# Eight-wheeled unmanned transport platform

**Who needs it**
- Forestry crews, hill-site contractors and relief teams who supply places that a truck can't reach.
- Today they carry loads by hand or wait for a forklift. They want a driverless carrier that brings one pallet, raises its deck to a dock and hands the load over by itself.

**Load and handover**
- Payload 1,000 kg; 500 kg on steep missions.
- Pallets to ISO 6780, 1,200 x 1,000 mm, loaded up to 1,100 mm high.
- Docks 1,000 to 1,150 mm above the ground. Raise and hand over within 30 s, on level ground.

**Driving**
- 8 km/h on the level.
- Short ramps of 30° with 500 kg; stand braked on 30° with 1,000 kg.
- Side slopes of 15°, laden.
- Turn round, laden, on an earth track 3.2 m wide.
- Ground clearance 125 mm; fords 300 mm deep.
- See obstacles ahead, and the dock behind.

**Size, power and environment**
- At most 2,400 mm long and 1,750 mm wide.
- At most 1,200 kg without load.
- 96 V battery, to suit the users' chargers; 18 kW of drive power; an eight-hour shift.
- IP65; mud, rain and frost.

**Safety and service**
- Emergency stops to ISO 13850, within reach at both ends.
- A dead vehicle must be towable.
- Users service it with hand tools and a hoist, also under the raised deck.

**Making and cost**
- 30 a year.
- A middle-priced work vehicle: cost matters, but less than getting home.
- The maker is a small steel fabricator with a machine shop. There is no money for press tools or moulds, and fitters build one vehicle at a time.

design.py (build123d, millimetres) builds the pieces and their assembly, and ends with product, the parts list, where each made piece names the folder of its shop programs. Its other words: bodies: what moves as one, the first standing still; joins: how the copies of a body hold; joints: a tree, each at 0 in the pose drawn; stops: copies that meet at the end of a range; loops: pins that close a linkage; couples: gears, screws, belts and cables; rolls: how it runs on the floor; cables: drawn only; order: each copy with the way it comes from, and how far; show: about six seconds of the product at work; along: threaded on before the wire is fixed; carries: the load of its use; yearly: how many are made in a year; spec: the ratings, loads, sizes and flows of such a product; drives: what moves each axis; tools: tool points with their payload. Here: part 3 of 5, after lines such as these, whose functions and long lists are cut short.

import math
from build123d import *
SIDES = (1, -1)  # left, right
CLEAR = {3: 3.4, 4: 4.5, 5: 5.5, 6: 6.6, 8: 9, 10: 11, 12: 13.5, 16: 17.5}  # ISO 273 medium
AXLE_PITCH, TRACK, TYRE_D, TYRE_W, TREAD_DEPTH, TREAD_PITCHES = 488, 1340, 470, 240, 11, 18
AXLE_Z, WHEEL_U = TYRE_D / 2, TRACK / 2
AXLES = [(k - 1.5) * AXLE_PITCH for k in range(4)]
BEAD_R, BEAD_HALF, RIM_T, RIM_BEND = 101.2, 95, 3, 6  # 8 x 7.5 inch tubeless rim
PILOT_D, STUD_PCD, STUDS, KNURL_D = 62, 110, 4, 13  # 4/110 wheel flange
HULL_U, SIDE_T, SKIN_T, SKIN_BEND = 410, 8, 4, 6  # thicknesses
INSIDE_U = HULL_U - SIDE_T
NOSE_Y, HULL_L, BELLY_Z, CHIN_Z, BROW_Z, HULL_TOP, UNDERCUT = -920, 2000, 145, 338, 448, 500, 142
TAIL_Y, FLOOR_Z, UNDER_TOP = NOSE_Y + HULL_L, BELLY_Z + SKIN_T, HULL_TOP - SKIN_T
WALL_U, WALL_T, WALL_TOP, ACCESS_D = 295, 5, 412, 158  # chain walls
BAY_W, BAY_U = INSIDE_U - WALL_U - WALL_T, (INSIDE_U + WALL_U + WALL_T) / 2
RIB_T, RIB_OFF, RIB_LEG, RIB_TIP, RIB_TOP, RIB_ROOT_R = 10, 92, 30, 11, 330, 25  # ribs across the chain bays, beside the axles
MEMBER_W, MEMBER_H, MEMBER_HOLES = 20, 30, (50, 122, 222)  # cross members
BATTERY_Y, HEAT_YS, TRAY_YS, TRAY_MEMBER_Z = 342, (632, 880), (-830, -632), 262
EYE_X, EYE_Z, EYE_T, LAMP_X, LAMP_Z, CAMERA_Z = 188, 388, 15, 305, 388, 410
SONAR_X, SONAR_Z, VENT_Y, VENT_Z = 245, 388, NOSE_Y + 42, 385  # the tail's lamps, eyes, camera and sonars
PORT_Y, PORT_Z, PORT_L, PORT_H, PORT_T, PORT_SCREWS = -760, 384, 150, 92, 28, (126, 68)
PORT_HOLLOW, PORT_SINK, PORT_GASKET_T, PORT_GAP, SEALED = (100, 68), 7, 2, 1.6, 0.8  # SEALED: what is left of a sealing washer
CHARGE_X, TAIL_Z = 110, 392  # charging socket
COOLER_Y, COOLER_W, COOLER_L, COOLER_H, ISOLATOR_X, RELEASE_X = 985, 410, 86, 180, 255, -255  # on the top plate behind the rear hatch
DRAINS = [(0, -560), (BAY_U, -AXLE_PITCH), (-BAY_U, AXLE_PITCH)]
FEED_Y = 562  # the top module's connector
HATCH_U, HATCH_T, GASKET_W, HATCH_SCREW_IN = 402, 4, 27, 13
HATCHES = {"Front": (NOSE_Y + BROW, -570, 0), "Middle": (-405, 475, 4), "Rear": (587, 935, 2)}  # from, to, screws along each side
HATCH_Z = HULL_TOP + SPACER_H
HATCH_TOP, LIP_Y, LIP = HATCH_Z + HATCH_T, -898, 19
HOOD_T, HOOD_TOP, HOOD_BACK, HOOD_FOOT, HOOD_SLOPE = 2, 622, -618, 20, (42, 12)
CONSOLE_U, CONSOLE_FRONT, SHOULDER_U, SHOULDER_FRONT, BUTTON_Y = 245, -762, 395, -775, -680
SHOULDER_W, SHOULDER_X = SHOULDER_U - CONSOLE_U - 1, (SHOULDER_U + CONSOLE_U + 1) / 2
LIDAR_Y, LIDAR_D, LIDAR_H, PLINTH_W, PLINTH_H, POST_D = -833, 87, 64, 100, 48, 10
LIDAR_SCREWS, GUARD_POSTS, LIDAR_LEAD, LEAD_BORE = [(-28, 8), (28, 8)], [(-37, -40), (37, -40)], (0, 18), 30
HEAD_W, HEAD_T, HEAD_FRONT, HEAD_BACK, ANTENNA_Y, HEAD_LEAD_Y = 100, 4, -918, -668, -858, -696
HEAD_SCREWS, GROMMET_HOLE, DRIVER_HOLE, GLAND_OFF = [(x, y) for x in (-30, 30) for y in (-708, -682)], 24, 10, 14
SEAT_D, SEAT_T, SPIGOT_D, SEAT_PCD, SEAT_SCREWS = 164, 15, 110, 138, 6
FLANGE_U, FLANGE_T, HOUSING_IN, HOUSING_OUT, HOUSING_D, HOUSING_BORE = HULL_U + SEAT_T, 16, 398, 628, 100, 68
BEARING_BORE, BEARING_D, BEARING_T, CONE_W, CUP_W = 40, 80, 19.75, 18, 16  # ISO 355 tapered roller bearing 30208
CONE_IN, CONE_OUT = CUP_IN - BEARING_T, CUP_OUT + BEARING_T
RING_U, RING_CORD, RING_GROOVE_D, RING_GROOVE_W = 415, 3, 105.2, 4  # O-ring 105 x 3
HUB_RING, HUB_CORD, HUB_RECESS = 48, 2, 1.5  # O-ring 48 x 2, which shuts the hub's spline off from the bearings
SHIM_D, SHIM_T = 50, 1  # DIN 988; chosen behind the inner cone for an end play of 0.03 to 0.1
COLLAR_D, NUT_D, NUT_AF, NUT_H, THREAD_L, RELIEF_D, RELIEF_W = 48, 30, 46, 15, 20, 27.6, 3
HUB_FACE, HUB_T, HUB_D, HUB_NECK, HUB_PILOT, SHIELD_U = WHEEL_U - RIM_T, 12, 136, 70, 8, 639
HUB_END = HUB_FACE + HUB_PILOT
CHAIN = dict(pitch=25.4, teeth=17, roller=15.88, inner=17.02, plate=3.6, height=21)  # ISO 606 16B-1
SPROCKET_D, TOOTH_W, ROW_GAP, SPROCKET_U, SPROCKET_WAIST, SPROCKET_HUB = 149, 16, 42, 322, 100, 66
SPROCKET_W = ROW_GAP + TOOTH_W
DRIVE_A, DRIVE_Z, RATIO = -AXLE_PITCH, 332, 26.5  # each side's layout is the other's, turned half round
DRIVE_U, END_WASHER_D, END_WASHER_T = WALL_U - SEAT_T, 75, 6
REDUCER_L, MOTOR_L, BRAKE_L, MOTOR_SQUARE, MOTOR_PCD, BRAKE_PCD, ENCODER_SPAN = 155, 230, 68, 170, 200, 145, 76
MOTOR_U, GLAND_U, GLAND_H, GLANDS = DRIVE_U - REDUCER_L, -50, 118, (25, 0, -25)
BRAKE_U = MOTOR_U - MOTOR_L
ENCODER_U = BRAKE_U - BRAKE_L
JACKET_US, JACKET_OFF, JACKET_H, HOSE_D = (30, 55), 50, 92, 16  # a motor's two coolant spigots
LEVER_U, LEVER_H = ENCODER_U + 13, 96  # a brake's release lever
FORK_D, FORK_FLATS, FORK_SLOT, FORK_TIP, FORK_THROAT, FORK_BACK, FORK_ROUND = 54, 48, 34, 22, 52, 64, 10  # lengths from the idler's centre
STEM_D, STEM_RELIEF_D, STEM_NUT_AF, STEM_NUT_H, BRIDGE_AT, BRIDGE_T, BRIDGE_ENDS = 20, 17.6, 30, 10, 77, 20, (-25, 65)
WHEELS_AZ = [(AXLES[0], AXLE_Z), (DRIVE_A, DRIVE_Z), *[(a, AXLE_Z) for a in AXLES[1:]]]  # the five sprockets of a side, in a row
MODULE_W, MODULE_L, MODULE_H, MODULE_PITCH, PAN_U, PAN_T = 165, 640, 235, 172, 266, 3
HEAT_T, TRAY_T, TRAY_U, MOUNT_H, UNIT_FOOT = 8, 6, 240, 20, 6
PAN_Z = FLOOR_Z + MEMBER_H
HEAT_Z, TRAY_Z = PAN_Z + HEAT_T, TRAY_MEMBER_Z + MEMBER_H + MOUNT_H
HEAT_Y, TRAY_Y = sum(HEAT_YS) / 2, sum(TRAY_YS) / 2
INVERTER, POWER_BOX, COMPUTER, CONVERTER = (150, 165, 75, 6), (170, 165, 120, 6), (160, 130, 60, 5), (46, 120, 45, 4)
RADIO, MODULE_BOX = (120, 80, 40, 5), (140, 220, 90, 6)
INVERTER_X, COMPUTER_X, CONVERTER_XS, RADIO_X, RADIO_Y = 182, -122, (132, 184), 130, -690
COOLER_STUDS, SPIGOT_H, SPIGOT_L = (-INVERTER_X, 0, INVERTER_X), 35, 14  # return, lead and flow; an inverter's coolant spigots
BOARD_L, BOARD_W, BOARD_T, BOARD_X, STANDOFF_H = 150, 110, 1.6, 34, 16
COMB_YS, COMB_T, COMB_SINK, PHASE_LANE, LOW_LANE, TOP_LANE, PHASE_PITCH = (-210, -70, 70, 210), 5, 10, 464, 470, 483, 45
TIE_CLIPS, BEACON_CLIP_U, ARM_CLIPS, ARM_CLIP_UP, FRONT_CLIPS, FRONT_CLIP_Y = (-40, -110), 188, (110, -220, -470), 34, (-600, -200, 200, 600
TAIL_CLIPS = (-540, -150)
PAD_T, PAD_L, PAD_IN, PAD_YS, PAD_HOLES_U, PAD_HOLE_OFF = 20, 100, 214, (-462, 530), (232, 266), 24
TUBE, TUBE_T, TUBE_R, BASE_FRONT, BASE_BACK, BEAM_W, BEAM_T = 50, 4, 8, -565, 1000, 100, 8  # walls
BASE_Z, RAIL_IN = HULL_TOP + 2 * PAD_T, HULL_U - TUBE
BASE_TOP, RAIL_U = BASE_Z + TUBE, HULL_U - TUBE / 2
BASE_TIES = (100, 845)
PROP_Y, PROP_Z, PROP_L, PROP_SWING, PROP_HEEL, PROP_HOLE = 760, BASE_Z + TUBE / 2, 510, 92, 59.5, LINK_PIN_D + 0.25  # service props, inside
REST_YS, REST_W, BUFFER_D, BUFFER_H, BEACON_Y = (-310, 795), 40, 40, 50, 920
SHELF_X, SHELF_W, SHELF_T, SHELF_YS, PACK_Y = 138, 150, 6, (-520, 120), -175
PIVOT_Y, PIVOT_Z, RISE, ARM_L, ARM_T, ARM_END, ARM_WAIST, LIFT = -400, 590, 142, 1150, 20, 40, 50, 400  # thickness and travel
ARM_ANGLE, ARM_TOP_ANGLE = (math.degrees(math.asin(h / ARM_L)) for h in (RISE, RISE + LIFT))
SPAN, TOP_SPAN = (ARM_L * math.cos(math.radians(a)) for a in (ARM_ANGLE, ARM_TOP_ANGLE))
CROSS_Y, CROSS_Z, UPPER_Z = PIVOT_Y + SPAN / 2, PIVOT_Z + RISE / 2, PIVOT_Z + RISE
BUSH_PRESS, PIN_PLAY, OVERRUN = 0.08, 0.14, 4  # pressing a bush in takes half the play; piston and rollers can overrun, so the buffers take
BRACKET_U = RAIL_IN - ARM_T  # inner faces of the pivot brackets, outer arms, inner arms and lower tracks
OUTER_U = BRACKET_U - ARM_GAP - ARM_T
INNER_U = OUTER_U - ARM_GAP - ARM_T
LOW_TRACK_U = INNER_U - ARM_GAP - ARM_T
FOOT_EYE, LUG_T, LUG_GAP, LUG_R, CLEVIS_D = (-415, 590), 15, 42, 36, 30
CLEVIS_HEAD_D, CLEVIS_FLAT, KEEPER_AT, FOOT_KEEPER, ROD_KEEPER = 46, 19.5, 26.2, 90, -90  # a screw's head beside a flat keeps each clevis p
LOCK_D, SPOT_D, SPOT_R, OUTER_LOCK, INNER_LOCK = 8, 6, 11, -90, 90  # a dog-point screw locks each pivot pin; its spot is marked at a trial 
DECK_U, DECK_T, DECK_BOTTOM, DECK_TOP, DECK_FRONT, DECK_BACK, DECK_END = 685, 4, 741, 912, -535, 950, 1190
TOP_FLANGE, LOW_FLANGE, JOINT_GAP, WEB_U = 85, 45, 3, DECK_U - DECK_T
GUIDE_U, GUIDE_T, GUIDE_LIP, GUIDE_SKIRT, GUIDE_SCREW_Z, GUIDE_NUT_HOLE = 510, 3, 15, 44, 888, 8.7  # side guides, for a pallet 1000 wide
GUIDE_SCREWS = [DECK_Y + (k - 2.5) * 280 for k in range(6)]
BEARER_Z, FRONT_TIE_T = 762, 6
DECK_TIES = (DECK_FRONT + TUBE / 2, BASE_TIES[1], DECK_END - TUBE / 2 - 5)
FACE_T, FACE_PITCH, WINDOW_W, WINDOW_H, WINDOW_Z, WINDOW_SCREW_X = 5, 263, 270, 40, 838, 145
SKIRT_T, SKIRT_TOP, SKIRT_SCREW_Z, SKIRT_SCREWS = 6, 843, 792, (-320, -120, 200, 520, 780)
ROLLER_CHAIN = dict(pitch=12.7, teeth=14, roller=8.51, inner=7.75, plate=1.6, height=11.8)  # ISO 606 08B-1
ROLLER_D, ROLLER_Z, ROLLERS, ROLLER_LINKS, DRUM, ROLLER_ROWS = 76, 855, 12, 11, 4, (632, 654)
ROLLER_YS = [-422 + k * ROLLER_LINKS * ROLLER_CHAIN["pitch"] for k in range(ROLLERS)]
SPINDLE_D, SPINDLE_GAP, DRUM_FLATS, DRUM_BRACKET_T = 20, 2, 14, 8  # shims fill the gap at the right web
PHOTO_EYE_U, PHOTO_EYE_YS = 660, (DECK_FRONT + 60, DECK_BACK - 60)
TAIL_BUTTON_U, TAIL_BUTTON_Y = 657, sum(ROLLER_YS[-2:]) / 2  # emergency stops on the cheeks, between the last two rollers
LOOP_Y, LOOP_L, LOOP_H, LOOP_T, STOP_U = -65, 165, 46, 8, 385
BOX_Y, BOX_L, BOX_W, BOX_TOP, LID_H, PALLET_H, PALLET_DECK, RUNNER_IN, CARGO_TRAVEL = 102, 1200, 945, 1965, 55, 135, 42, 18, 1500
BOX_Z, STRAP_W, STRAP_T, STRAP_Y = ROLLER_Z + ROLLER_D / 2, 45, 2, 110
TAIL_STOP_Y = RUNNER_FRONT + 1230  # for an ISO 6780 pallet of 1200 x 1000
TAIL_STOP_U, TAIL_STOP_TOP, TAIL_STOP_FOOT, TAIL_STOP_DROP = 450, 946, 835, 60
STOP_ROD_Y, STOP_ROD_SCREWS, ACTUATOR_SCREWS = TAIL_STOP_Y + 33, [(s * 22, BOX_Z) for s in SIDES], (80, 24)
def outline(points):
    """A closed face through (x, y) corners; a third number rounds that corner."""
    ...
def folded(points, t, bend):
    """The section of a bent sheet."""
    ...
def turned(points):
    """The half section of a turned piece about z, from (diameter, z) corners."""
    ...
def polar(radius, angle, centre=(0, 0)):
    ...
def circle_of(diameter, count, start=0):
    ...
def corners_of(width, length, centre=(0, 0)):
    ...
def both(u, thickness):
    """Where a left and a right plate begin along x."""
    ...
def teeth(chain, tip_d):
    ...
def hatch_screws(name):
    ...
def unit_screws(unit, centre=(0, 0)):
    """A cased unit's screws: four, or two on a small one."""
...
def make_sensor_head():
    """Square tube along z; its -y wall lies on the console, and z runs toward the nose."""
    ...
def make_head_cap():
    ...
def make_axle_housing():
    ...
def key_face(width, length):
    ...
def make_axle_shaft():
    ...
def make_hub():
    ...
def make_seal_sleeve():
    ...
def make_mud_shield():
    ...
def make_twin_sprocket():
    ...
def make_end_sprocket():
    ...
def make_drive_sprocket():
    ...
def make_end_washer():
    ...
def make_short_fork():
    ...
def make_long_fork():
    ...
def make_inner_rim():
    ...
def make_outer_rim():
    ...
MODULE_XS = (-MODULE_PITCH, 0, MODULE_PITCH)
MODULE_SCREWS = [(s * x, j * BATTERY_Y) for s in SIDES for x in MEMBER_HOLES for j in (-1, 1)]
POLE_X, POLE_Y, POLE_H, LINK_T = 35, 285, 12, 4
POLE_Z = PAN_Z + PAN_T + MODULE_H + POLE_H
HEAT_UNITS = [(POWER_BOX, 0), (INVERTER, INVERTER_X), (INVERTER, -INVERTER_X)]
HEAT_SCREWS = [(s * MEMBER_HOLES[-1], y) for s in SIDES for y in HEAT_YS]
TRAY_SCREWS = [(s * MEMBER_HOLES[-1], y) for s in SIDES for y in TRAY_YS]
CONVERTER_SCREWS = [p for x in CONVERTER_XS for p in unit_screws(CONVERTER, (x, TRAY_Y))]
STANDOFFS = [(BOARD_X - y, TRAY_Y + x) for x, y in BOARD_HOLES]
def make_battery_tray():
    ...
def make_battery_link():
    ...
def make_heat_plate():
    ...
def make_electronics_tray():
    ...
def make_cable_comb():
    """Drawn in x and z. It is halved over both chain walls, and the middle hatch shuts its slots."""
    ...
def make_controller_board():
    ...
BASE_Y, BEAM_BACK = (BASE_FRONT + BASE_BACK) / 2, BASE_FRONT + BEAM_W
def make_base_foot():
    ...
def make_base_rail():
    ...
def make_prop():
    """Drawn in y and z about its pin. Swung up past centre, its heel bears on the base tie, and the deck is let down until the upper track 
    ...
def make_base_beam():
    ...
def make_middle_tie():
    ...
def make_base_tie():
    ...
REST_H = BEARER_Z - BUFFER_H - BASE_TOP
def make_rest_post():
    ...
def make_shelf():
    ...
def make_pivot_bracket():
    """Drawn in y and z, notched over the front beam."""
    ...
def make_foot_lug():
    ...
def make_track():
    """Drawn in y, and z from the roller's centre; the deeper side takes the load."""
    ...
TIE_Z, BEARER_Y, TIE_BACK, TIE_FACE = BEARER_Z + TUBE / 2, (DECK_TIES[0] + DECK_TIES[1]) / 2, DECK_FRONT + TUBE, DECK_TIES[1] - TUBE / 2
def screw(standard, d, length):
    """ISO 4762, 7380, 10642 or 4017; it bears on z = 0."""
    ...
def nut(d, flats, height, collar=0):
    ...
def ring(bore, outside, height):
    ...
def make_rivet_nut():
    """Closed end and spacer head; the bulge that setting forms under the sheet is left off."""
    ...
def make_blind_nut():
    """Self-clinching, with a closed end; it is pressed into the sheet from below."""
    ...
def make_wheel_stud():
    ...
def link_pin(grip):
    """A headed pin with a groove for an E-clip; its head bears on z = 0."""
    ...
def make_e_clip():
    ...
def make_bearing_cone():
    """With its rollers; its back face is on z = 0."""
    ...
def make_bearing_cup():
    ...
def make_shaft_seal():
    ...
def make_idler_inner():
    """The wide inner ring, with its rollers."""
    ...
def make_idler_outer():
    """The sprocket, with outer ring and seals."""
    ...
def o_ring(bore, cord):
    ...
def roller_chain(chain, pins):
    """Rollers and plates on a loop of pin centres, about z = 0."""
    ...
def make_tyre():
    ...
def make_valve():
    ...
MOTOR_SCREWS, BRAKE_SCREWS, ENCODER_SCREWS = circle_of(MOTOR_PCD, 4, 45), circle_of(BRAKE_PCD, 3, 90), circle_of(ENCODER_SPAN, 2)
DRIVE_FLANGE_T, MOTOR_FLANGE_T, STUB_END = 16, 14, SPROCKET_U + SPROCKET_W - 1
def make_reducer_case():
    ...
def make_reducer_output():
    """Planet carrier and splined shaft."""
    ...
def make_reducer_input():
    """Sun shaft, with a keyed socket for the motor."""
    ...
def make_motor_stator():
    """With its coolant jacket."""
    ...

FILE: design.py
def make_motor_rotor():
    with BuildPart() as piece:
        discs((100, BRAKE_U + 30.2, MOTOR_U - 30.2), (35, BRAKE_U - 2, MOTOR_U + 6), (31.98, MOTOR_U, MOTOR_U + 55), (24.98, BRAKE_U - 30, BRAKE_U), (15, ENCODER_U - 26, BRAKE_U))
        extrude(Pos(11, 0, MOTOR_U + 31) * key_face(9.96, 44), 8)
        extrude(Pos(8.5, 0, BRAKE_U - 16) * key_face(7.96, 24), 7)
    return piece.part


def make_brake_body():
    """Friction plate, pressure plate, springs, coil and release lever."""
    with BuildPart() as piece:
        discs((165, BRAKE_U - 6, BRAKE_U), (160, BRAKE_U - 20, BRAKE_U), (165, ENCODER_U, BRAKE_U - 20))
        block((-6, 6), (80, LEVER_H + 6), (LEVER_U - 5, LEVER_U + 5))
        discs((128, BRAKE_U - 18.1, BRAKE_U - 5.9), (50, ENCODER_U, BRAKE_U), mode=Mode.SUBTRACT)
        holes(CLEAR[8], [(*p, BRAKE_U) for p in BRAKE_SCREWS], 2 * BRAKE_L)
        holes(4, [(*p, ENCODER_U) for p in ENCODER_SCREWS], 20)
    return piece.part


def make_brake_disc():
    with BuildPart() as piece:
        discs((124, BRAKE_U - 18, BRAKE_U - 6), (46, BRAKE_U - 30, BRAKE_U - 2))
        discs((25, ENCODER_U, BRAKE_U), mode=Mode.SUBTRACT)
        block((0, 15.8), (-4, 4), (ENCODER_U, BRAKE_U), Mode.SUBTRACT)
    return piece.part


def make_encoder_body():
    with BuildPart() as piece:
        discs((ENCODER_SPAN + 12, ENCODER_U - 3, ENCODER_U), (58, ENCODER_U - 32, ENCODER_U))
        discs((30.4, ENCODER_U - 26.2, ENCODER_U - 2.8), (20, ENCODER_U - 28, ENCODER_U), mode=Mode.SUBTRACT)
        holes(CLEAR[4], [(*p, ENCODER_U) for p in ENCODER_SCREWS], 6)
    return piece.part


def make_encoder_ring():
    return revolved([(15.04, ENCODER_U - 26), (30, ENCODER_U - 26), (30, ENCODER_U - 3), (15.04, ENCODER_U - 3)])


PISTON_AT, PISTON_L, EYE_W = 165, 45, LUG_GAP - 1
BARREL_L = PISTON_AT + PISTON_L + STROKE + 35


def cylinder_eye(z):
    with Locations((0, 0, z)):
        Cylinder(30, EYE_W, rotation=ALONG_X)
    with Locations((0, 32, z)):  # grease nipple
        Cylinder(3.5, 12, rotation=ALONG_Y)
    holes(CLEVIS_D, [(0, 0, z)], 60, ALONG_X)


def make_cylinder_barrel():
    """Along z from its eye; y is up."""
    with BuildPart() as piece:
        discs((36, 20, 60), (82, 60, BARREL_L - 30), (88, BARREL_L - 30, BARREL_L))
        cylinder_eye(0)
        block((30, 58), (-16, 16), (PISTON_AT - 60, PISTON_AT - 15))  # port block with hose-burst valve
        discs((70, PISTON_AT - OVERRUN, PISTON_AT + PISTON_L + STROKE), (40.1, PISTON_AT, BARREL_L), mode=Mode.SUBTRACT)
    return piece.part


def make_cylinder_rod():
    with BuildPart() as piece:
        discs((69.9, PISTON_AT, PISTON_AT + PISTON_L), (40, PISTON_AT, CLOSED - 20))
        cylinder_eye(CLOSED)
    return piece.part


TUBE_ENDS, SPINDLE_ENDS, DRUM_D = (18 - WEB_U, ROLLER_ROWS[0] - 16), (SPINDLE_GAP - WEB_U, WEB_U), ROLLER_D - 2


def make_drum_lagging():
    """It stands a little proud of the other rollers, so that the load presses on it."""
    return revolved([(DRUM_D, TUBE_ENDS[0]), (ROLLER_D + 0.8, TUBE_ENDS[0]), (ROLLER_D + 0.8, TUBE_ENDS[1]), (DRUM_D, TUBE_ENDS[1])])


def roller_shell(diameter):
    """Tube, bearing heads and twin sprocket."""
    near, far = TUBE_ENDS
    with BuildPart() as piece:
        discs((diameter, near, far), (40, far, WEB_U - 18))
        for u in ROLLER_ROWS:
            extrude(Pos(0, 0, u) * teeth(ROLLER_CHAIN, 63), 3.5, both=True)
        discs((ROLLER_D - 6, near + 20, far - 20), (20.1, -WEB_U, WEB_U), mode=Mode.SUBTRACT)
    return piece.part


def spindle(*more, flats=False):
    near, far = TUBE_ENDS
    with BuildPart() as piece:
        discs((SPINDLE_D, *SPINDLE_ENDS), (30, near + 20.2, near + 30), (30, far - 30, far - 20.2), *more)
        holes(8, [(0, 0, u) for u in SPINDLE_ENDS], 40)
        for x, u in corners_of(2, 2) if flats else ():
            block((x * DRUM_FLATS / 2, x * SPINDLE_D), (-SPINDLE_D, SPINDLE_D), (u * (WEB_U - DRUM_BRACKET_T - 1), u * WEB_U), Mode.SUBTRACT)
    return piece.part


def make_roller_spindle():
    return spindle()


def make_drum_stator():
    """The drum motor's spindle, with motor, brake and gearing."""
    return spindle((68, 200, 580), flats=True)


ACTUATOR_FOOT, STOP_NUT_Z, STOP_FLANGE_T = 650, 760, 8


def make_stop_actuator():
    """Motor, gearing and screw in one case, with a flange that bears on the deck tie."""
    top, at = BEARER_Z + TUBE, (0, STOP_ROD_Y)
    with BuildPart() as piece:
        extrude(Pos(0, 0, ACTUATOR_FOOT) * rounded_box(56, TIE_FACE - STOP_ROD_Y + 16, 6, (0, (TIE_FACE + STOP_ROD_Y - 16) / 2)), top - ACTUATOR_FOOT)
        block((-50, 50), (TIE_FACE - STOP_FLANGE_T, TIE_FACE), (BEARER_Z + 4, top - 4))
        discs((26.2, STOP_NUT_Z - TAIL_STOP_DROP, STOP_NUT_Z + 20), (20.1, STOP_NUT_Z, top), at=at, mode=Mode.SUBTRACT)
        holes(CLEAR[6], [(x, TIE_FACE, z) for x, z in corners_of(*ACTUATOR_SCREWS, (0, TIE_Z))], 2 * STOP_FLANGE_T, ALONG_Y)
    return piece.part


def make_stop_rod():
    """The actuator's nut and rod, with a flange that bears on the tail stop."""
    face, zs = TAIL_STOP_Y + LUG_T, (BOX_Z - 12, BOX_Z + 12)
    with BuildPart() as piece:
        discs((26, STOP_NUT_Z, STOP_NUT_Z + 20), (20, STOP_NUT_Z, BOX_Z), at=(0, STOP_ROD_Y))
        block((-11, 11), (face, STOP_ROD_Y + 10), zs)
        block((-32, 32), (face, face + STOP_FLANGE_T), zs)
        holes(CLEAR[6], [(x, face, z) for x, z in STOP_ROD_SCREWS], 2 * STOP_FLANGE_T, ALONG_Y)
    return piece.part


# ---------------------------------------------------------------- bought: electrics and fittings
TERMINAL_H = 12
POWER_TERMINALS = [(-55, -60), (55, -60), (-60, 20), (-60, 55), (60, 20), (60, 55), (0, -60), (0, -20), (0, 20), (0, 60), (25, -20), (-25, -20), (25, 20), (-25, 20), (25, 60), (-25, 60)]
INVERTER_TERMINALS = [*[(k * PHASE_PITCH, -60) for k in (-1, 0, 1)], (0, 20), (0, 55), (PHASE_PITCH, -15), (-PHASE_PITCH, -15)]
COMPUTER_SOCKETS, CONVERTER_SOCKETS = [(x, -40) for x in (-55, -20, 15, 50)] + [(50, 40)], [(0, -40), (0, 40)]
MODULE_SOCKETS = [(-40, 85), (0, 85), (40, 85), (40, -85), (0, -85)]
RADIO_PORTS, SWITCH_PORTS = [(-35, 0), (35, 0)], [(-35, 0), (0, 0), (35, 0)]


def cased(unit, terminals, ribs=()):
    """A sealed box on a foot, with sockets and cooling ribs on top."""
    width, length, height, size = unit
    top = UNIT_FOOT + height
    with BuildPart() as piece:
        extrude(rounded_box(width, length + 4 * size + 10, 5), UNIT_FOOT)
        extrude(rounded_box(width, length, 8), top)
        for y in ribs:
            block((10 - width / 2, width / 2 - 10), (y - 1.5, y + 1.5), (top, top + 8))
        if terminals:
            with Locations(*[(*p, top) for p in terminals]):
                Cylinder(9, TERMINAL_H, align=UP)
        holes(CLEAR[size], unit_screws(unit), 2 * UNIT_FOOT)
    return piece.part


def make_inverter():
    """Its base is a cold plate, with a spigot at each end."""
    with BuildPart() as piece:
        add(cased(INVERTER, INVERTER_TERMINALS))
        with Locations((0, 0, SPIGOT_H)):
            Cylinder(HOSE_D / 2, INVERTER[1] + 2 * SPIGOT_L, rotation=ALONG_Y)
    return piece.part


def make_cooler():
    """Radiator, two fans that blow tailward, pump and header tank; it stands on three studs, the middle one hollow."""
    with BuildPart() as piece:
        extrude(rounded_box(COOLER_W, COOLER_L, 8), COOLER_H)
        block((25 - COOLER_W / 2, COOLER_W / 2 - 25), (-COOLER_L, 4 - COOLER_L / 2), (25, COOLER_H - 12), Mode.SUBTRACT)  # core
        fans = [(s * COOLER_W / 5, COOLER_L / 2, COOLER_H / 2 + 6) for s in SIDES]
        for diameter in range(140, 40, -24):  # finger guards
            holes(diameter, fans, 12, ALONG_Y)
            with Locations(*[(x, y - 3, z) for x, y, z in fans]):
                Cylinder(diameter / 2 - 6, 6, rotation=ALONG_Y)
        discs((40, COOLER_H, COOLER_H + 16), at=(INVERTER_X - 10, 0))  # filler cap
        for x in COOLER_STUDS:
            discs((20, -18, 0), at=(x, 0))
        discs((8, -18, 0), mode=Mode.SUBTRACT)  # for its lead
    return piece.part


def make_isolator():
    """It goes in from below: its case bears on the plate's underside, and the key stands out on top."""
    with BuildPart() as piece:
        extrude(Pos(0, 0, -SKIN_T) * rounded_box(60, 60, 8), -50)
        discs((32, -SKIN_T, 14), (16, 14, 24))
        block((-4, 4), (-14, 14), (22, 50))
    return piece.part


def make_release_handle():
    with BuildPart() as piece:
        add(fitting(20, 18, disc(40), 20))
        discs((12, 20, 54))
        with Locations((0, 0, 54)):
            Cylinder(9, 76, rotation=ALONG_Y)
    return piece.part

def make_battery_module():
    with BuildPart() as piece:
        extrude(rounded_box(MODULE_W, 2 * BATTERY_Y + 30, 5), UNIT_FOOT)
        extrude(rounded_box(MODULE_W, MODULE_L, 6), MODULE_H)
        for k in range(1, 10):  # joints between the cells' covers
            block((-MODULE_W, MODULE_W), (k * 56 - MODULE_L / 2 - 1, k * 56 - MODULE_L / 2 + 1), (MODULE_H - 3, MODULE_H), Mode.SUBTRACT)
        for s in SIDES:
            discs((26, MODULE_H, MODULE_H + POLE_H), at=(s * POLE_X, POLE_Y))
            holes(8, [(s * POLE_X, POLE_Y, MODULE_H + POLE_H)], 28)
        discs((14, MODULE_H, MODULE_H + 6), at=(0, POLE_Y - 50))
        holes(CLEAR[8], corners_of(2 * MEMBER_HOLES[0], 2 * BATTERY_Y), 2 * UNIT_FOOT)
    return piece.part


LUG_L, LUG_D = 50, 18


def make_cable_lug():
    with BuildPart() as piece:
        extrude(rounded_box(24, 34, 8, (0, 4)), LINK_T)
        with Locations((0, (LUG_L + 14) / 2, LUG_D / 2)):
            Cylinder(LUG_D / 2, LUG_L - 14, rotation=ALONG_Y)
        holes(CLEAR[8], [(0, 0)])
    return piece.part


def boot(width, length, height, centre=(0, 0)):
    """A soft cap, a little narrower than what it is pushed over; z = 0 is the pole's top."""
    with BuildPart() as piece:
        extrude(Pos(0, 0, 1 - POLE_H) * rounded_box(width + 4, length + 4, 8, centre), POLE_H + height + 1)
        extrude(Pos(0, 0, -POLE_H) * rounded_box(width - 0.2, length - 0.2, 6, centre), POLE_H + height, mode=Mode.SUBTRACT)
    return piece.part


def make_link_boot():
    return boot(MODULE_PITCH - 2 * POLE_X + 26, 26, LINK_T + 9)


def make_lug_boot():
    """It has a mouth for the cable, and a socket that grips the screw's head."""
    with BuildPart() as piece:
        add(boot(27, LUG_L + 20, LUG_D + 1, (0, (LUG_L + 20) / 2 - 13.5)))
        block((-LUG_D / 2, LUG_D / 2), (LUG_L, 2 * LUG_L), (-POLE_H, LUG_D), Mode.SUBTRACT)
        discs((20, LINK_T + 1, LUG_D + 1))
        discs((12.8, LINK_T, LINK_T + 8.5), mode=Mode.SUBTRACT)
    return piece.part


PACK_Z = 74


def make_power_pack():
    """Motor, valve block and tank in a row along y, on a foot."""
    with BuildPart() as piece:
        extrude(rounded_box(MODULE_BOX[0], MODULE_BOX[1] + 42, 5), UNIT_FOOT)
        block((-62, 62), (-35, 35), (0, 2 * PACK_Z - 8))
        for diameter, start, end in ((84, -185, -35), (84, 35, 195), (120, -100, -35), (124, 35, 105)):
            with Locations((0, (start + end) / 2, PACK_Z)):
                Cylinder(diameter / 2, end - start, rotation=ALONG_Y)
        discs((34, PACK_Z, 2 * PACK_Z + 22), at=(25, 0))  # lowering valve
        discs((32, 50, 128), at=(76, 0))  # hand pump, with the socket for its lever
        with Locations((76, -20, 136)):
            Cylinder(11, 80, rotation=ALONG_Y)
        holes(CLEAR[6], unit_screws(MODULE_BOX), 2 * UNIT_FOOT)
    return piece.part


def make_rubber_mount():
    with BuildPart() as piece:
        discs((25, 0, MOUNT_H), (8, -10, 0))
        holes(8, [(0, 0, MOUNT_H)], 20)
    return piece.part


def fitting(thread, reach, face, height, lens=0):
    """A body that bears on z = 0 with its own seal, and a threaded stud below."""
    with BuildPart() as piece:
        extrude(face, height)
        chamfer(piece.edges().group_by(Axis.Z)[-1], 2)
        discs((thread, -reach, 0))
        if lens:
            discs((lens, height - 2, height), mode=Mode.SUBTRACT)
    return piece.part


def make_gland():
    with BuildPart() as piece:
        revolve(turned(solid_of([(16, -10), (16, 8), (21, 8), (21, 24, 5)])), Axis.Z)
        extrude(hexagon(20), 4)
        holes(6, [(0, 0)])
    return piece.part


def make_head_grommet():
    panel, neck, lip = HOOD_T + HEAD_T, GROMMET_HOLE + 0.4, GROMMET_HOLE + 3
    return revolved([(16, -2), (lip - 2, -2), (lip, 0), (neck, 0), (neck, panel), (lip, panel), (lip - 2, panel + 2), (16, panel + 2)])


def make_antenna():
    return revolved(solid_of([(20, -14), (20, 0), (146, 0), (150, 4), (146, 10, 6), (70, 24)]))


def make_lidar():
    with BuildPart() as piece:
        revolve(turned(solid_of([(LIDAR_D, 0), (LIDAR_D, 22), (LIDAR_D - 5, 22), (LIDAR_D - 5, LIDAR_H - 8), (LIDAR_D, LIDAR_H - 8), (LIDAR_D, LIDAR_H - 2), (LIDAR_D - 4, LIDAR_H)])), Axis.Z)
        holes(6, LIDAR_SCREWS, 24)
    return piece.part


def make_stop_button():
    return revolved(solid_of([(22, -38), (22, 0), (30, 0), (30, 6), (18, 6), (18, 14), (40, 14), (40, 24, 6), (20, 28)]))


def make_key_switch():
    with BuildPart() as piece:
        discs((22, -38, 0), (30, 0, 9))
        block((-1.2, 1.2), (-6, 6), (3, 9), Mode.SUBTRACT)
    return piece.part


def make_light_bar():
    with BuildPart() as piece:
        extrude(rounded_box(2 * WINDOW_SCREW_X + 18, WINDOW_H + 8, 4), -20)
        extrude(rounded_box(WINDOW_W - 2, WINDOW_H - 2, 3), FACE_T - 2)
        holes(5, [(s * WINDOW_SCREW_X, 0) for s in SIDES], 24)
    return piece.part


def make_buffer():
    return revolved(solid_of([(8, -10), (8, 0), (BUFFER_D, 0), (BUFFER_D - 6, BUFFER_H, 4), (10, BUFFER_H)]))


def make_tube_plug():
    with BuildPart() as piece:
        extrude(rounded_box(TUBE, TUBE, TUBE_R), 4)
        extrude(rounded_box(TUBE - 2 * TUBE_T + 0.04, TUBE - 2 * TUBE_T + 0.04, TUBE_T), -14)
    return piece.part


# ---------------------------------------------------------------- bought: cargo
def make_pallet():
    """Three runners, nine tapered feet and a deck; it stands on z = 0."""
    under, runner_l = PALLET_H - PALLET_DECK, BOX_L - 2 * RUNNER_IN
    with BuildPart() as piece:
        extrude(Pos(0, 0, under) * rounded_box(BOX_W, BOX_L, 30), PALLET_DECK)
        chamfer(piece.edges().group_by(Axis.Z)[0], 10)
        for x in (-STOP_U, 0, STOP_U):
            extrude(rounded_box(110, runner_l, 15, (x, 0)), 22)
            for y in (80 - runner_l / 2, 0, runner_l / 2 - 80):
                loft([Pos(0, 0, 22) * rounded_box(90, 130, 15, (x, y)), Pos(0, 0, under) * rounded_box(140, 165, 20, (x, y))])
    return piece.part


def make_sleeve():
    """Folding wall with corner posts, and a hinge groove in each end."""
    height, width, length = BOX_TOP - 8 - BOX_Z - PALLET_H, BOX_W - 20, BOX_L - 20
    with BuildPart() as piece:
        extrude(rounded_box(width - 8, length - 8, 12), height)
        for x, y in corners_of(width - 44, length - 44):
            extrude(rounded_box(44, 44, 16, (x, y)), height)
        extrude(rounded_box(width - 32, length - 32, 6), height, mode=Mode.SUBTRACT)
        for s in SIDES:
            block((-7, 7), (s * (length / 2 - 11), s * length), (0, height), Mode.SUBTRACT)
    return piece.part


STRAP_U, STRAP_END, LID_U = DECK_U + SKIRT_T + 0.3, 680, BOX_W / 2 + 3
STRAP_LINE = [(STRAP_U, STRAP_END), (STRAP_U, GUIDE_SCREW_Z), (LID_U - 5, BOX_TOP - 3)]


def strap_section(thickness):
    return Plane.XZ * folded([(-x, z) for x, z in STRAP_LINE] + STRAP_LINE[::-1], thickness, 8)


def make_lid():
    with BuildPart() as piece:
        extrude(rounded_box(BOX_W + 6, BOX_L + 12, 28), -LID_H)
        fillet(piece.edges().group_by(Axis.Z)[-1], 14)
        extrude(Pos(0, 0, -8) * rounded_box(BOX_W - 18, BOX_L - 18, 16), -LID_H, mode=Mode.SUBTRACT)
        extrude(Pos(0, STRAP_Y - BOX_Y, -BOX_TOP) * strap_section(10), STRAP_W / 2 + 0.1, both=True, mode=Mode.SUBTRACT)  # strap channel
    return piece.part


def make_strap():
    with BuildPart() as piece:
        extrude(strap_section(STRAP_T), STRAP_W / 2, both=True)
    return piece.part


def make_strap_hook():
    """A flat hook under the side beam's lower flange."""
    lip = DECK_U - LOW_FLANGE - 0.5
    with BuildPart() as piece:
        extrude(Plane.XZ * folded([(STRAP_U, STRAP_END + 10), (STRAP_U, DECK_BOTTOM), (lip, DECK_BOTTOM), (lip, DECK_BOTTOM + 14)], 3, 0.4), STRAP_W / 2, both=True)
    return piece.part


def make_ratchet():
    with BuildPart() as piece:
        extrude(Plane.XZ * outline([(-80, 0), (80, 0), (80, 14, 4), (-30, 42, 16), (-80, 30, 10)]), 32, both=True)
        block((-70, 60), (-24, 24), (14, 50), Mode.SUBTRACT)
    return piece.part


# ---------------------------------------------------------------- places
FLIP = Rot(180, 0, 0)


def facing(origin, x_dir, z_dir):
    return Location(Plane(origin=origin, x_dir=x_dir, z_dir=z_dir))


def outboard(side, a=0, z=0):
    """A side's frame: x along the hull, y up, z outward from the centre plane."""
    return facing((0, side * a, z), (0, side, 0), (side, 0, 0))


def across(x, y=0, z=0):
    """For a piece drawn in y and z, or a tube that lies across the hull."""
    return facing((x, y, z), (0, 1, 0), (1, 0, 0))


def forward(x, y, z):
    return facing((x, y, z), (1, 0, 0), (0, -1, 0))


def backward(x, y, z):
    return facing((x, y, z), (-1, 0, 0), (0, 1, 0))


def in_chain_bay(side, a):
    """A rib's place: its leg stands on the side away from the chain that passes it."""
    chain = sum(a > wheel for wheel, _ in WHEELS_AZ[1:])
    way = side if CHAIN_US[chain] < BAY_U else -side
    return (forward if way > 0 else backward)(side * BAY_U, side * a + way * RIB_T / 2, 0)


def on_pads(z):
    turns = [(0, 0, 0), (0, 180, 0), (180, 0, 0), (0, 0, 180)]
    spots = [(s * (PAD_IN + PAD_W / 2), y) for y in PAD_YS for s in SIDES]
    return [Pos(*spot, z + PAD_T / 2) * Rot(*turn) * Pos(0, 0, -PAD_T / 2) for spot, turn in zip(spots, turns)]


STATIONS = [(s, k) for s in SIDES for k in range(4)]
AXLE_PHASES = PHASES[:1] + PHASES[2:]
AXLE_RIBS = [AXLES[1] + RIB_OFF, AXLES[2] - RIB_OFF, AXLES[2] + RIB_OFF, AXLES[3] - RIB_OFF]
DRIVE_RIBS, STRIPS = [AXLES[0] + RIB_OFF, AXLES[1] - RIB_OFF], (0, AXLE_PITCH)
FORK_GRIP, PROP_U = FORK_FLATS + 0.4, RAIL_IN - 3.5 - LUG_T
PROP_GRIP = HULL_U - PROP_U + 0.5
# Pins are tightened against their shoulders. Each pivot: the tapped plate's face, the way its pin points, y, z, the pin's body and the bush's body
PIVOTS = [(BRACKET_U, -1, PIVOT_Y, PIVOT_Z, "hull", "outer arms"), (INNER_U + ARM_T, 1, CROSS_Y, CROSS_Z, "inner arms", "outer arms"), (OUTER_U, -1, PIVOT_Y, UPPER_Z, "deck", "inner arms"),
          (OUTER_U + ARM_T, 1, PIVOT_Y + SPAN, UPPER_Z, "outer arms", "outer arms"), (INNER_U, -1, PIVOT_Y + SPAN, PIVOT_Z, "inner arms", "inner arms")]
CYLINDER_WAY = (0, *polar(1, CYLINDER_ANGLE))
LOCKS = [0, INNER_LOCK - ARM_ANGLE, 0, OUTER_LOCK + ARM_ANGLE, INNER_LOCK - ARM_ANGLE]  # the side from which each pivot's lock screw comes
CYLINDER = facing((0, *FOOT_EYE), (1, 0, 0), CYLINDER_WAY)
BOARD_Z = TRAY_Z + STANDOFF_H
ENDS = [(forward, NOSE_Y), (backward, TAIL_Y)]
CLIPPED = [(s, y) for s in SIDES for y in SKIRT_SCREWS if s < 0 or y < ROLLER_YS[DRUM]]  # skirt screws that hold a cable clip

if __name__ == "__main__":
    cap = lambda d, length: screw("ISO4762", d, length)
    button = lambda d, length: screw("ISO7380", d, length)

    def at(places, piece):
        return [place * piece for place in places]

    def flat(points, z):
        return [Pos(*p, z) for p in points]

    def within(frames, places):
        return [frame * place for frame in frames for place in places]

    def behind(places, thickness):
        return within(places, [Pos(0, 0, -thickness) * FLIP])

    sides = [outboard(s) for s in SIDES]
    axles = [outboard(s, AXLES[k], AXLE_Z) for s, k in STATIONS]
    shafts = [place * Rot(0, 0, AXLE_PHASES[k]) for place, (_, k) in zip(axles, STATIONS)]
    drives = [outboard(s, DRIVE_A, DRIVE_Z) for s in SIDES]
    outputs = within(drives, [Rot(0, 0, PHASES[1])])
    tensioners = [outboard(s, *TENSIONERS[k]) * Pos(0, 0, CHAIN_US[k]) for s, k in STATIONS]
    idlers = [place * Rot(0, 0, IDLER_PHASES[k]) for place, (_, k) in zip(tensioners, STATIONS)]
    forks = [place * Rot(0, 0, SLOPES[k]) * Rot(-90, 0, 0) * Rot(0, 0, 180 * (k % 2)) for place, (_, k) in zip(tensioners, STATIONS)]
    bridges = [place * (Pos(0, 0, BRIDGE_AT + BRIDGE_T) * Rot(0, 180, 0) if k == 3 else Pos(0, 0, BRIDGE_AT)) for place, (_, k) in zip(forks, STATIONS)]
    idler_pins = within(forks, [Pos(0, -FORK_GRIP / 2, 0) * Rot(-90, 0, 0)])
    prop_pins = [facing((s * HULL_U, PROP_Y, PROP_Z), (0, 1, 0), (-s, 0, 0)) for s in SIDES]
    bearings = within(shafts, [Pos(0, 0, CONE_IN), Pos(0, 0, CONE_OUT) * FLIP])
    outer_rims = within(shafts, [Pos(0, 0, WHEEL_U)])
    chains = [within(sides, [Pos(*WHEELS_AZ[k], CHAIN_US[k]) * Rot(0, 0, SLOPES[k])]) for k in range(4)]
    ports = [outboard(s, s * PORT_Y, PORT_Z) for s in SIDES]
    pins = [facing((s * u, y, z), (0, *polar(1, lock)), (s * way, 0, 0)) for (u, way, y, z, _, _), lock in zip(PIVOTS, LOCKS) for s in SIDES]
    clevises = [across(-LUG_GAP / 2 - LUG_T, *p) * Rot(0, 0, keeper) for p, keeper in ((FOOT_EYE, FOOT_KEEPER), (ROD_PIN, ROD_KEEPER - ARM_ANGLE))]
    outer_arms, inner_arms = (across(0, CROSS_Y, CROSS_Z) * Rot(0, 0, s * ARM_ANGLE) for s in SIDES)
    rollers = [across(0, y, ROLLER_Z) for y in ROLLER_YS]
    plain_rollers = rollers[:DRUM] + rollers[DRUM + 1:]
    shoulders = [Pos(s * SHOULDER_X, 0, 0) for s in SIDES]
    panel = [Pos(-SHOULDER_X, BUTTON_Y, HOOD_TOP), *[Pos(s * TAIL_BUTTON_U, TAIL_BUTTON_Y, DECK_TOP) for s in SIDES], Pos(SHOULDER_X, BUTTON_Y, HOOD_TOP)]
    lamps, cameras = [end(s * LAMP_X, y, LAMP_Z) for end, y in ENDS for s in SIDES], [end(0, y, CAMERA_Z) for end, y in ENDS]
    inlets = [backward(CHARGE_X, TAIL_Y, TAIL_Z), Pos(0, FEED_Y, HULL_TOP)]
    sonars = [end(s * SONAR_X, y, SONAR_Z) for end, y in ENDS for s in SIDES]
    isolator, tail_studs = Pos(ISOLATOR_X, COOLER_Y, HULL_TOP), [Pos(x, COOLER_Y, HULL_TOP) for x in (*COOLER_STUDS, RELEASE_X)]
    port_screws = within(ports, flat(corners_of(*PORT_SCREWS), HULL_U + PORT_GAP + PORT_T - PORT_SINK))
    scanner_screws = within(flat(from_lidar(LIDAR_SCREWS), HATCH_Z), [FLIP])
    links, poles = ([(s * x, POLE_Y) for s in SIDES] for x in (MODULE_PITCH / 2, MODULE_PITCH + POLE_X))
    base_screws = [Pos(s * u, y + j * PAD_HOLE_OFF, BASE_Z) for y, j in zip(PAD_YS, (1, -1)) for s in SIDES for u in PAD_HOLES_U]
    on_tie = lambda x, y: Pos(x, y, BASE_TOP) * Rot(0, 0, 180 * (x < 0))
    harness_clips = [on_tie(x, BASE_TIES[0]) for x in TIE_CLIPS] + [inner_arms * Pos(along, ARM_CLIP_UP, -INNER_U) * Rot(0, 0, 90) for along in ARM_CLIPS]
    lead_clips = [on_tie(s * BEACON_CLIP_U, y) for y in BASE_TIES for s in SIDES]
    tie_clips = [Pos(x, FRONT_CLIP_Y, BEARER_Z + TUBE) * Rot(0, 0, 90) for x in FRONT_CLIPS] + [Pos(x, DECK_TIES[1], BEARER_Z) * FLIP * Rot(0, 0, -90) for x in TAIL_CLIPS]
    in_beam = lambda s, y: facing((s * WEB_U, y, SKIRT_SCREW_Z), (0, 0, 1), (-s, 0, 0))
    guide_screws = [outboard(s, s * y, GUIDE_SCREW_Z) for s in SIDES for y in GUIDE_SCREWS]
    photo_eyes = [Pos(s * PHOTO_EYE_U, y, DECK_TOP) for s in SIDES for y in PHOTO_EYE_YS]
    photo_eye = fitting(12, 12, rounded_box(30, 52, 4, (0, 16)), 38)
    strap_way = (Vector(*STRAP_LINE[2]) - Vector(*STRAP_LINE[1])).normalized()
    ratchet = facing((STRAP_LINE[1][0], STRAP_Y, STRAP_LINE[1][1]), (strap_way.X, 0, strap_way.Y), (strap_way.Y, 0, -strap_way.X)) * Pos(330, 0, STRAP_T)

    assembly = Compound(children=[
        make_belly(),  # Belly-1
        across(INSIDE_U) * make_left_side(),  # Left side-1
        across(-HULL_U) * make_right_side(),  # Right side-1
        across(WALL_U) * make_left_wall(),  # Left wall-1
        across(-WALL_U - WALL_T) * make_right_wall(),  # Right wall-1
        Pos(0, 0, UNDER_TOP) * make_top_plate(),  # Top plate-1
        *at(within(axles, [Pos(0, 0, HULL_U)]), make_axle_seat()),  # Axle seat
        *at(within(drives, [Pos(0, 0, WALL_U) * FLIP]), make_drive_seat()),  # Drive seat
        *at([in_chain_bay(s, a) for s in SIDES for a in AXLE_RIBS], make_axle_rib()),  # Axle rib
        *at([in_chain_bay(s, a) for s in SIDES for a in DRIVE_RIBS], make_drive_rib()),  # Drive rib
        *at(bridges, make_tension_bridge()),  # Tension bridge
        *at([Pos(s * BAY_U, s * a, FLOOR_Z) * Rot(0, 0, 90) for s in SIDES for a in STRIPS], make_wear_strip()),  # Wear strip
        *at([across(0, y, FLOOR_Z + MEMBER_H / 2) for y in (-BATTERY_Y, BATTERY_Y, *HEAT_YS)] + [across(0, y, TRAY_MEMBER_Z + MEMBER_H / 2) for y in TRAY_YS], make_cross_member()),  # Cross member
        *at(on_pads(HULL_TOP), make_deck_pad()),  # Deck pad
        *at([facing((s * EYE_X - j * EYE_T / 2, y, EYE_Z), (0, j, 0), (j, 0, 0)) for j, y in ((-1, NOSE_Y), (1, TAIL_Y)) for s in SIDES], make_tow_eye()),  # Tow eye
        *at(within(ports, [Pos(0, 0, HULL_U)]), make_port_gasket()),  # Port gasket
        *at(within(ports, [Pos(0, 0, HULL_U + PORT_GAP)]), make_port_cover()),  # Port cover
        *at(port_screws + scanner_screws, ring(5.9, 11, 1)),  # Screw seal
        *at(within(port_screws, [Pos(0, 0, SEALED)]), cap(6, 30)),  # Port screw
        *at(lamps, fitting(20, 18, rounded_box(58, 52, 8), 26, 40)),  # Lamp
        *at(cameras, fitting(20, 18, rounded_box(80, 38, 6), 45, 22)),  # Camera
        *at(behind(lamps + cameras + tail_studs, SKIN_T), nut(20, 26, 6)),  # Lamp nut
        *at(sonars, fitting(30, 36, disc(46), 10, 28)),  # Sonar
        *at(behind(sonars, SKIN_T), nut(30, 36, 6)),  # Sonar nut
        *at([outboard(s, s * VENT_Y, VENT_Z) * Pos(0, 0, HULL_U) for s in SIDES], fitting(32, 10, disc(46), 10, 28)),  # Vent
        *at([Pos(*p, BELLY_Z) * FLIP for p in DRAINS], fitting(16, 5, hexagon(22), 5)),  # Drain plug
        inlets[0] * fitting(32, 20, disc(52), 30),  # Charging socket-1
        inlets[1] * fitting(32, 13, disc(42), 30),  # Feed connector-1
        isolator * make_isolator(),  # Isolator-1
        *at([*behind(inlets, SKIN_T), isolator], nut(32, 40, 7)),  # Socket nut
        tail_studs[1] * make_cooler(),  # Cooler-1
        tail_studs[3] * make_release_handle(),  # Release handle-1
        *at(panel[:3], make_stop_button()),  # Stop button
        panel[3] * make_key_switch(),  # Key switch-1
        *at([place * Pos(0, 0, -t) * FLIP for place, t in zip(panel, (HOOD_T, DECK_T, DECK_T, HOOD_T))], nut(22, 28, 6)),  # Panel nut

        *at(axles, make_axle_housing()),  # Axle housing
        *at(within(axles, flat(circle_of(SEAT_PCD, SEAT_SCREWS), FLANGE_U + FLANGE_T)), cap(10, 30)),  # Housing screw
        *at(within(axles, [Pos(0, 0, RING_U + RING_GROOVE_W / 2)]), o_ring(105, RING_CORD)),  # Spigot ring
        *at(within(axles, [Pos(0, 0, HOUSING_IN + 1), Pos(0, 0, HOUSING_OUT - 1) * FLIP]), make_shaft_seal()),  # Shaft seal
        *at(bearings, make_bearing_cup()),  # Bearing cup
        *at(bearings, make_bearing_cone()),  # Bearing cone
        *at(shafts, make_axle_shaft()),  # Axle shaft
        *at(within(shafts, [Pos(0, 0, CONE_IN + CONE_W)]), ring(BEARING_BORE + 0.1, SHIM_D, SHIM_T)),  # Shim
        *at(within(shafts, [Pos(0, 0, SPROCKET_U + SPROCKET_W)]), make_seal_sleeve()),  # Seal sleeve
        *at(within(shafts, [Pos(0, 0, SPROCKET_U) * FLIP, Pos(0, 0, HUB_END)]), nut(NUT_D, NUT_AF, NUT_H)),  # Axle nut
        *at([place * (Pos(0, 0, SPROCKET_U + SPROCKET_W) * FLIP if k else Pos(0, 0, SPROCKET_U)) for place, (_, k) in zip(shafts, STATIONS) if k in (0, 3)], make_end_sprocket()),  # End sprocket
        *at([place * Pos(0, 0, SPROCKET_U) for place, (_, k) in zip(shafts, STATIONS) if k in (1, 2)], make_twin_sprocket()),  # Twin sprocket
        *at(shafts, make_hub()),  # Hub
        *at(within(shafts, [Pos(0, 0, CONE_OUT + HUB_RECESS / 2)]), o_ring(HUB_RING, HUB_CORD)),  # Hub ring
        *at(within(shafts, [Pos(0, 0, SHIELD_U - SHIELD_L)]), make_mud_shield()),  # Mud shield
        *at(within(shafts, flat(circle_of(STUD_PCD, STUDS), HUB_FACE - HUB_T)), make_wheel_stud()),  # Wheel stud
        *at(within(shafts, flat(circle_of(STUD_PCD, STUDS), WHEEL_U + RIM_T)), nut(12, 19, 16)),  # Wheel nut
        *at(within(outer_rims, [FLIP]), make_inner_rim()),  # Inner rim
        *at(outer_rims, make_outer_rim()),  # Outer rim
        *at(within(outer_rims, [VALVE_PLACE]), make_valve()),  # Valve
        *at(within(axles, [Pos(0, 0, WHEEL_U)]), make_tyre()),  # Tyre

        *at(drives, make_reducer_case()),  # Reducer case
        *at(outputs, make_reducer_output()),  # Reducer output
        *at(drives, make_reducer_input()),  # Reducer input
        *at(within(drives, [place * FLIP for place in flat(DRIVE_HOLES, DRIVE_U - DRIVE_FLANGE_T)]), cap(12, 30)),  # Reducer screw
        *at(within(outputs, [Pos(0, 0, SPROCKET_U)]), make_drive_sprocket()),  # Drive sprocket
        *at(within(outputs, [Pos(0, 0, SPROCKET_U + SPROCKET_W)]), make_end_washer()),  # End washer
        *at(within(outputs, [Pos(0, 0, SPROCKET_U + SPROCKET_W + END_WASHER_T)]), screw("ISO4017", 16, 35)),  # End bolt
        *at(drives, make_motor_stator()),  # Motor stator
        *at(drives, make_motor_rotor()),  # Motor rotor
        *at(within(drives, [place * FLIP for place in flat(MOTOR_SCREWS, MOTOR_U - MOTOR_FLANGE_T)]), cap(10, 30)),  # Motor screw
        *at(drives, make_brake_body()),  # Brake body
        *at(drives, make_brake_disc()),  # Brake disc
        *at(within(drives, [place * FLIP for place in flat(BRAKE_SCREWS, ENCODER_U)]), cap(8, 80)),  # Brake screw
        *at(drives, make_encoder_body()),  # Encoder body
        *at(drives, make_encoder_ring()),  # Encoder ring
        *at(within(drives, [place * FLIP for place in flat(ENCODER_SCREWS, ENCODER_U - 3)]), cap(4, 10)),  # Encoder screw
        *at(chains[0], roller_chain(CHAIN, CHAIN_PINS[0])),  # First chain
        *at(chains[1], roller_chain(CHAIN, CHAIN_PINS[1])),  # Second chain
        *at(chains[2], roller_chain(CHAIN, CHAIN_PINS[2])),  # Third chain
        *at(chains[3], roller_chain(CHAIN, CHAIN_PINS[3])),  # Fourth chain
        *at([place for place, (_, k) in zip(forks, STATIONS) if k < 2], make_short_fork()),  # Short fork
        *at([place for place, (_, k) in zip(forks, STATIONS) if k >= 2], make_long_fork()),  # Long fork
        *at(idlers, make_idler_inner()),  # Idler inner
        *at(idlers, make_idler_outer()),  # Idler outer
        *at(idler_pins, link_pin(FORK_GRIP)),  # Idler pin
        *at(within(idler_pins, [Pos(0, 0, FORK_GRIP)]), make_e_clip()),  # Idler clip
        *at(within(forks, [Pos(0, 0, BRIDGE_AT - STEM_NUT_H), Pos(0, 0, BRIDGE_AT + BRIDGE_T)]), nut(STEM_D, STEM_NUT_AF, STEM_NUT_H)),  # Tension nut

        Pos(0, 0, PAN_Z) * make_battery_tray(),  # Battery tray-1
        *at([Pos(x, 0, PAN_Z + PAN_T) for x in MODULE_XS], make_battery_module()),  # Battery module
        *at(flat(MODULE_SCREWS, PAN_Z + PAN_T + UNIT_FOOT), cap(8, 20)),  # Battery screw
        *at(flat(links, POLE_Z), make_battery_link()),  # Battery link
        *at(flat(poles, POLE_Z), make_cable_lug()),  # Cable lug
        *at(flat([(x + s * POLE_X, POLE_Y) for x in MODULE_XS for s in SIDES], POLE_Z + LINK_T), cap(8, 16)),  # Pole screw
        *at(flat(links, POLE_Z), make_link_boot()),  # Link boot
        *at(flat(poles, POLE_Z), make_lug_boot()),  # Lug boot
        Pos(0, 0, PAN_Z) * make_heat_plate(),  # Heat plate-1
        *at(flat(HEAT_SCREWS, HEAT_Z), cap(8, 20)),  # Plate screw
        Pos(0, HEAT_Y, HEAT_Z) * cased(POWER_BOX, POWER_TERMINALS),  # Power box-1
        *at([Pos(s * INVERTER_X, HEAT_Y, HEAT_Z) for s in SIDES], make_inverter()),  # Inverter
        *at(flat([p for unit, x in HEAT_UNITS for p in unit_screws(unit, (x, HEAT_Y))], HEAT_Z + UNIT_FOOT), cap(6, 16)),  # Inverter screw
        *at(flat(TRAY_SCREWS, TRAY_Z - MOUNT_H), make_rubber_mount()),  # Rubber mount
        Pos(0, 0, TRAY_Z) * make_electronics_tray(),  # Electronics tray-1
        *at(flat(TRAY_SCREWS, TRAY_Z + TRAY_T), cap(8, 14)),  # Tray screw

        Pos(COMPUTER_X, TRAY_Y, TRAY_Z + TRAY_T) * cased(COMPUTER, COMPUTER_SOCKETS, range(-20, 25, 10)),  # Computer-1
        *at(flat(unit_screws(COMPUTER, (COMPUTER_X, TRAY_Y)), TRAY_Z + TRAY_T + UNIT_FOOT), cap(5, 12)),  # Computer screw
        Pos(CONVERTER_XS[0], TRAY_Y, TRAY_Z + TRAY_T) * cased(CONVERTER, CONVERTER_SOCKETS, range(-20, 25, 10)),  # Control converter-1
        Pos(CONVERTER_XS[1], TRAY_Y, TRAY_Z + TRAY_T) * cased(CONVERTER, CONVERTER_SOCKETS, range(-20, 25, 10)),  # Computer converter-1
        *at(flat(CONVERTER_SCREWS, TRAY_Z + TRAY_T + UNIT_FOOT), cap(4, 12)),  # Converter screw
        *at(flat(STANDOFFS, TRAY_Z), ring(3, 4.2, STANDOFF_H)),  # Standoff
        Pos(BOARD_X, TRAY_Y, BOARD_Z) * Rot(0, 0, 90) * make_controller_board(),  # Controller board-1
        *at(flat(STANDOFFS, BOARD_Z + BOARD_T), cap(3, 8)),  # Board screw
        *at([forward(0, y + COMB_T / 2, 0) for y in COMB_YS], make_cable_comb()),  # Cable comb

        Pos(0, 0, HULL_TOP) * make_front_gasket(),  # Front gasket-1
        Pos(0, 0, HULL_TOP) * make_middle_gasket(),  # Middle gasket-1
        Pos(0, 0, HULL_TOP) * make_rear_gasket(),  # Rear gasket-1
        Pos(0, 0, HATCH_Z) * make_front_hatch(),  # Front hatch-1
        Pos(0, 0, HATCH_Z) * make_middle_hatch(),  # Middle hatch-1
        Pos(0, 0, HATCH_Z) * make_rear_hatch(),  # Rear hatch-1
        *at(flat([p for name in HATCHES for p in hatch_screws(name)], HULL_TOP), make_rivet_nut()),  # Rivet nut
        *at(flat(hatch_screws("Front"), HATCH_TOP), button(6, 20)),  # Hatch screw
        *at(flat(hatch_screws("Middle") + hatch_screws("Rear"), HATCH_TOP), screw("ISO4017", 6, 20)),  # Hatch bolt
        *at(flat(HOOD_SCREWS + RADIO_SCREWS, HATCH_Z) + LIP_NUTS, make_blind_nut()),  # Blind nut
        Pos(RADIO_X, RADIO_Y, HATCH_TOP) * cased(RADIO, RADIO_PORTS),  # Radio-1
        Pos(-RADIO_X, RADIO_Y, HATCH_TOP) * cased(RADIO, SWITCH_PORTS),  # Network switch-1
        *at(flat(RADIO_SCREWS, HATCH_TOP + UNIT_FOOT), cap(5, 14)),  # Radio screw
        make_console(),  # Console-1
        *at(shoulders, make_shoulder_hood()),  # Shoulder hood
        *at(within(shoulders, [across(x) for x in both(SHOULDER_W / 2 - HOOD_T, HOOD_T)]), make_shoulder_cheek()),  # Shoulder cheek
        *at(flat(HOOD_SCREWS, HATCH_TOP + HOOD_T), button(5, 10)),  # Hood screw
        Pos(0, LIDAR_Y, HATCH_TOP) * make_plinth(),  # Plinth-1
        Pos(0, LIDAR_Y, HATCH_TOP + PLINTH_H) * make_lidar(),  # Laser scanner-1
        *at(within(scanner_screws, [Pos(0, 0, SEALED)]), cap(6, 60)),  # Scanner screw
        *at(flat(from_lidar(GUARD_POSTS), HATCH_TOP + PLINTH_H), make_guard_post()),  # Guard post
        forward(0, HEAD_Y, HOOD_TOP + HEAD_W / 2) * make_sensor_head(),  # Sensor head-1
        *at([forward(0, y, HOOD_TOP + HEAD_W / 2) for y in (HEAD_FRONT, HEAD_BACK + HEAD_T)], make_head_cap()),  # Head cap
        *at([place * FLIP for place in flat(HEAD_SCREWS, HOOD_TOP - HOOD_T)], cap(4, 8)),  # Head screw
        *at(flat(from_lidar(GUARD_POSTS), HOOD_TOP + HEAD_T), cap(5, 12)),  # Post screw
        Pos(0, ANTENNA_Y, HOOD_TOP + HEAD_W) * make_antenna(),  # Antenna-1
        *at(flat(HATCH_GLANDS, HATCH_TOP), make_gland()),  # Gland
        *at(behind(flat(HATCH_GLANDS, HATCH_TOP), HATCH_T), nut(16, 22, 5)),  # Gland nut
        Pos(0, HEAD_LEAD_Y, HOOD_TOP - HOOD_T) * make_head_grommet(),  # Head grommet-1
        BONNET_PLACE * make_bonnet(),  # Bonnet-1
        *at([across(x) for x in both(HATCH_U - HOOD_T, HOOD_T)], make_bonnet_cheek()),  # Bonnet cheek
        *at([BONNET_PLACE * place * Pos(0, 0, HOOD_T) for place in LIP_SCREWS], button(5, 10)),  # Bonnet screw

        *at(on_pads(HULL_TOP + PAD_T), make_base_foot()),  # Base foot
        *at(base_screws, ring(17, 30, 3)),  # Base washer
        *at(within(base_screws, [Pos(0, 0, 3)]), cap(16, 40)),  # Base screw
        *at([forward(s * RAIL_U, BASE_Y, BASE_Z + TUBE / 2) for s in SIDES], make_base_rail()),  # Base rail
        *at([end(s * RAIL_U, y, BASE_Z + TUBE / 2) for end, y in ((forward, BASE_FRONT), (backward, BASE_BACK)) for s in SIDES], make_tube_plug()),  # Tube plug
        across(0, BASE_FRONT + BEAM_W / 2, BASE_Z + TUBE / 2) * make_base_beam(),  # Base beam-1
        across(0, BASE_TIES[0], BASE_Z + TUBE / 2) * make_middle_tie(),  # Middle tie-1
        across(0, BASE_TIES[1], BASE_Z + TUBE / 2) * make_base_tie(),  # Base tie-1
        *at([Pos(s * RAIL_U, y, BASE_TOP) for y in REST_YS for s in SIDES], make_rest_post()),  # Rest post
        *at([Pos(s * RAIL_U, y, BASE_TOP + REST_H) for y in REST_YS for s in SIDES], make_buffer()),  # Buffer
        *at([across(x, PROP_Y, PROP_Z) for x in both(PROP_U, LUG_T)], make_prop()),  # Prop
        *at(prop_pins, link_pin(PROP_GRIP)),  # Prop pin
        *at(within(prop_pins, [Pos(0, 0, TUBE)]), ring(17, 30, 3)),  # Prop washer
        *at(within(prop_pins, [Pos(0, 0, PROP_GRIP)]), make_e_clip()),  # Prop clip
        *at([Pos(s * SHELF_X, 0, BASE_Z - SHELF_T) for s in SIDES], make_shelf()),  # Shelf
        *at([across(x) for x in both(BRACKET_U, ARM_T)], make_pivot_bracket()),  # Pivot bracket
        *at([across(x) for x in both(LUG_GAP / 2, LUG_T)], make_foot_lug()),  # Foot lug
        *at([across(x, 0, PIVOT_Z) for x in both(LOW_TRACK_U, ARM_T)] + [across(x + ARM_T, 0, UPPER_Z) * FLIP for x in both(BRACKET_U, ARM_T)], make_track()),  # Track
        *at([Pos(s * RAIL_U, BEACON_Y, BASE_TOP) for s in SIDES], fitting(12, 8, disc(TUBE), 62)),  # Beacon
        Pos(SHELF_X, PACK_Y, BASE_Z) * make_power_pack(),  # Power pack-1
        Pos(-SHELF_X, PACK_Y, BASE_Z) * cased(MODULE_BOX, MODULE_SOCKETS, range(-50, 55, 20)),  # Module controller-1
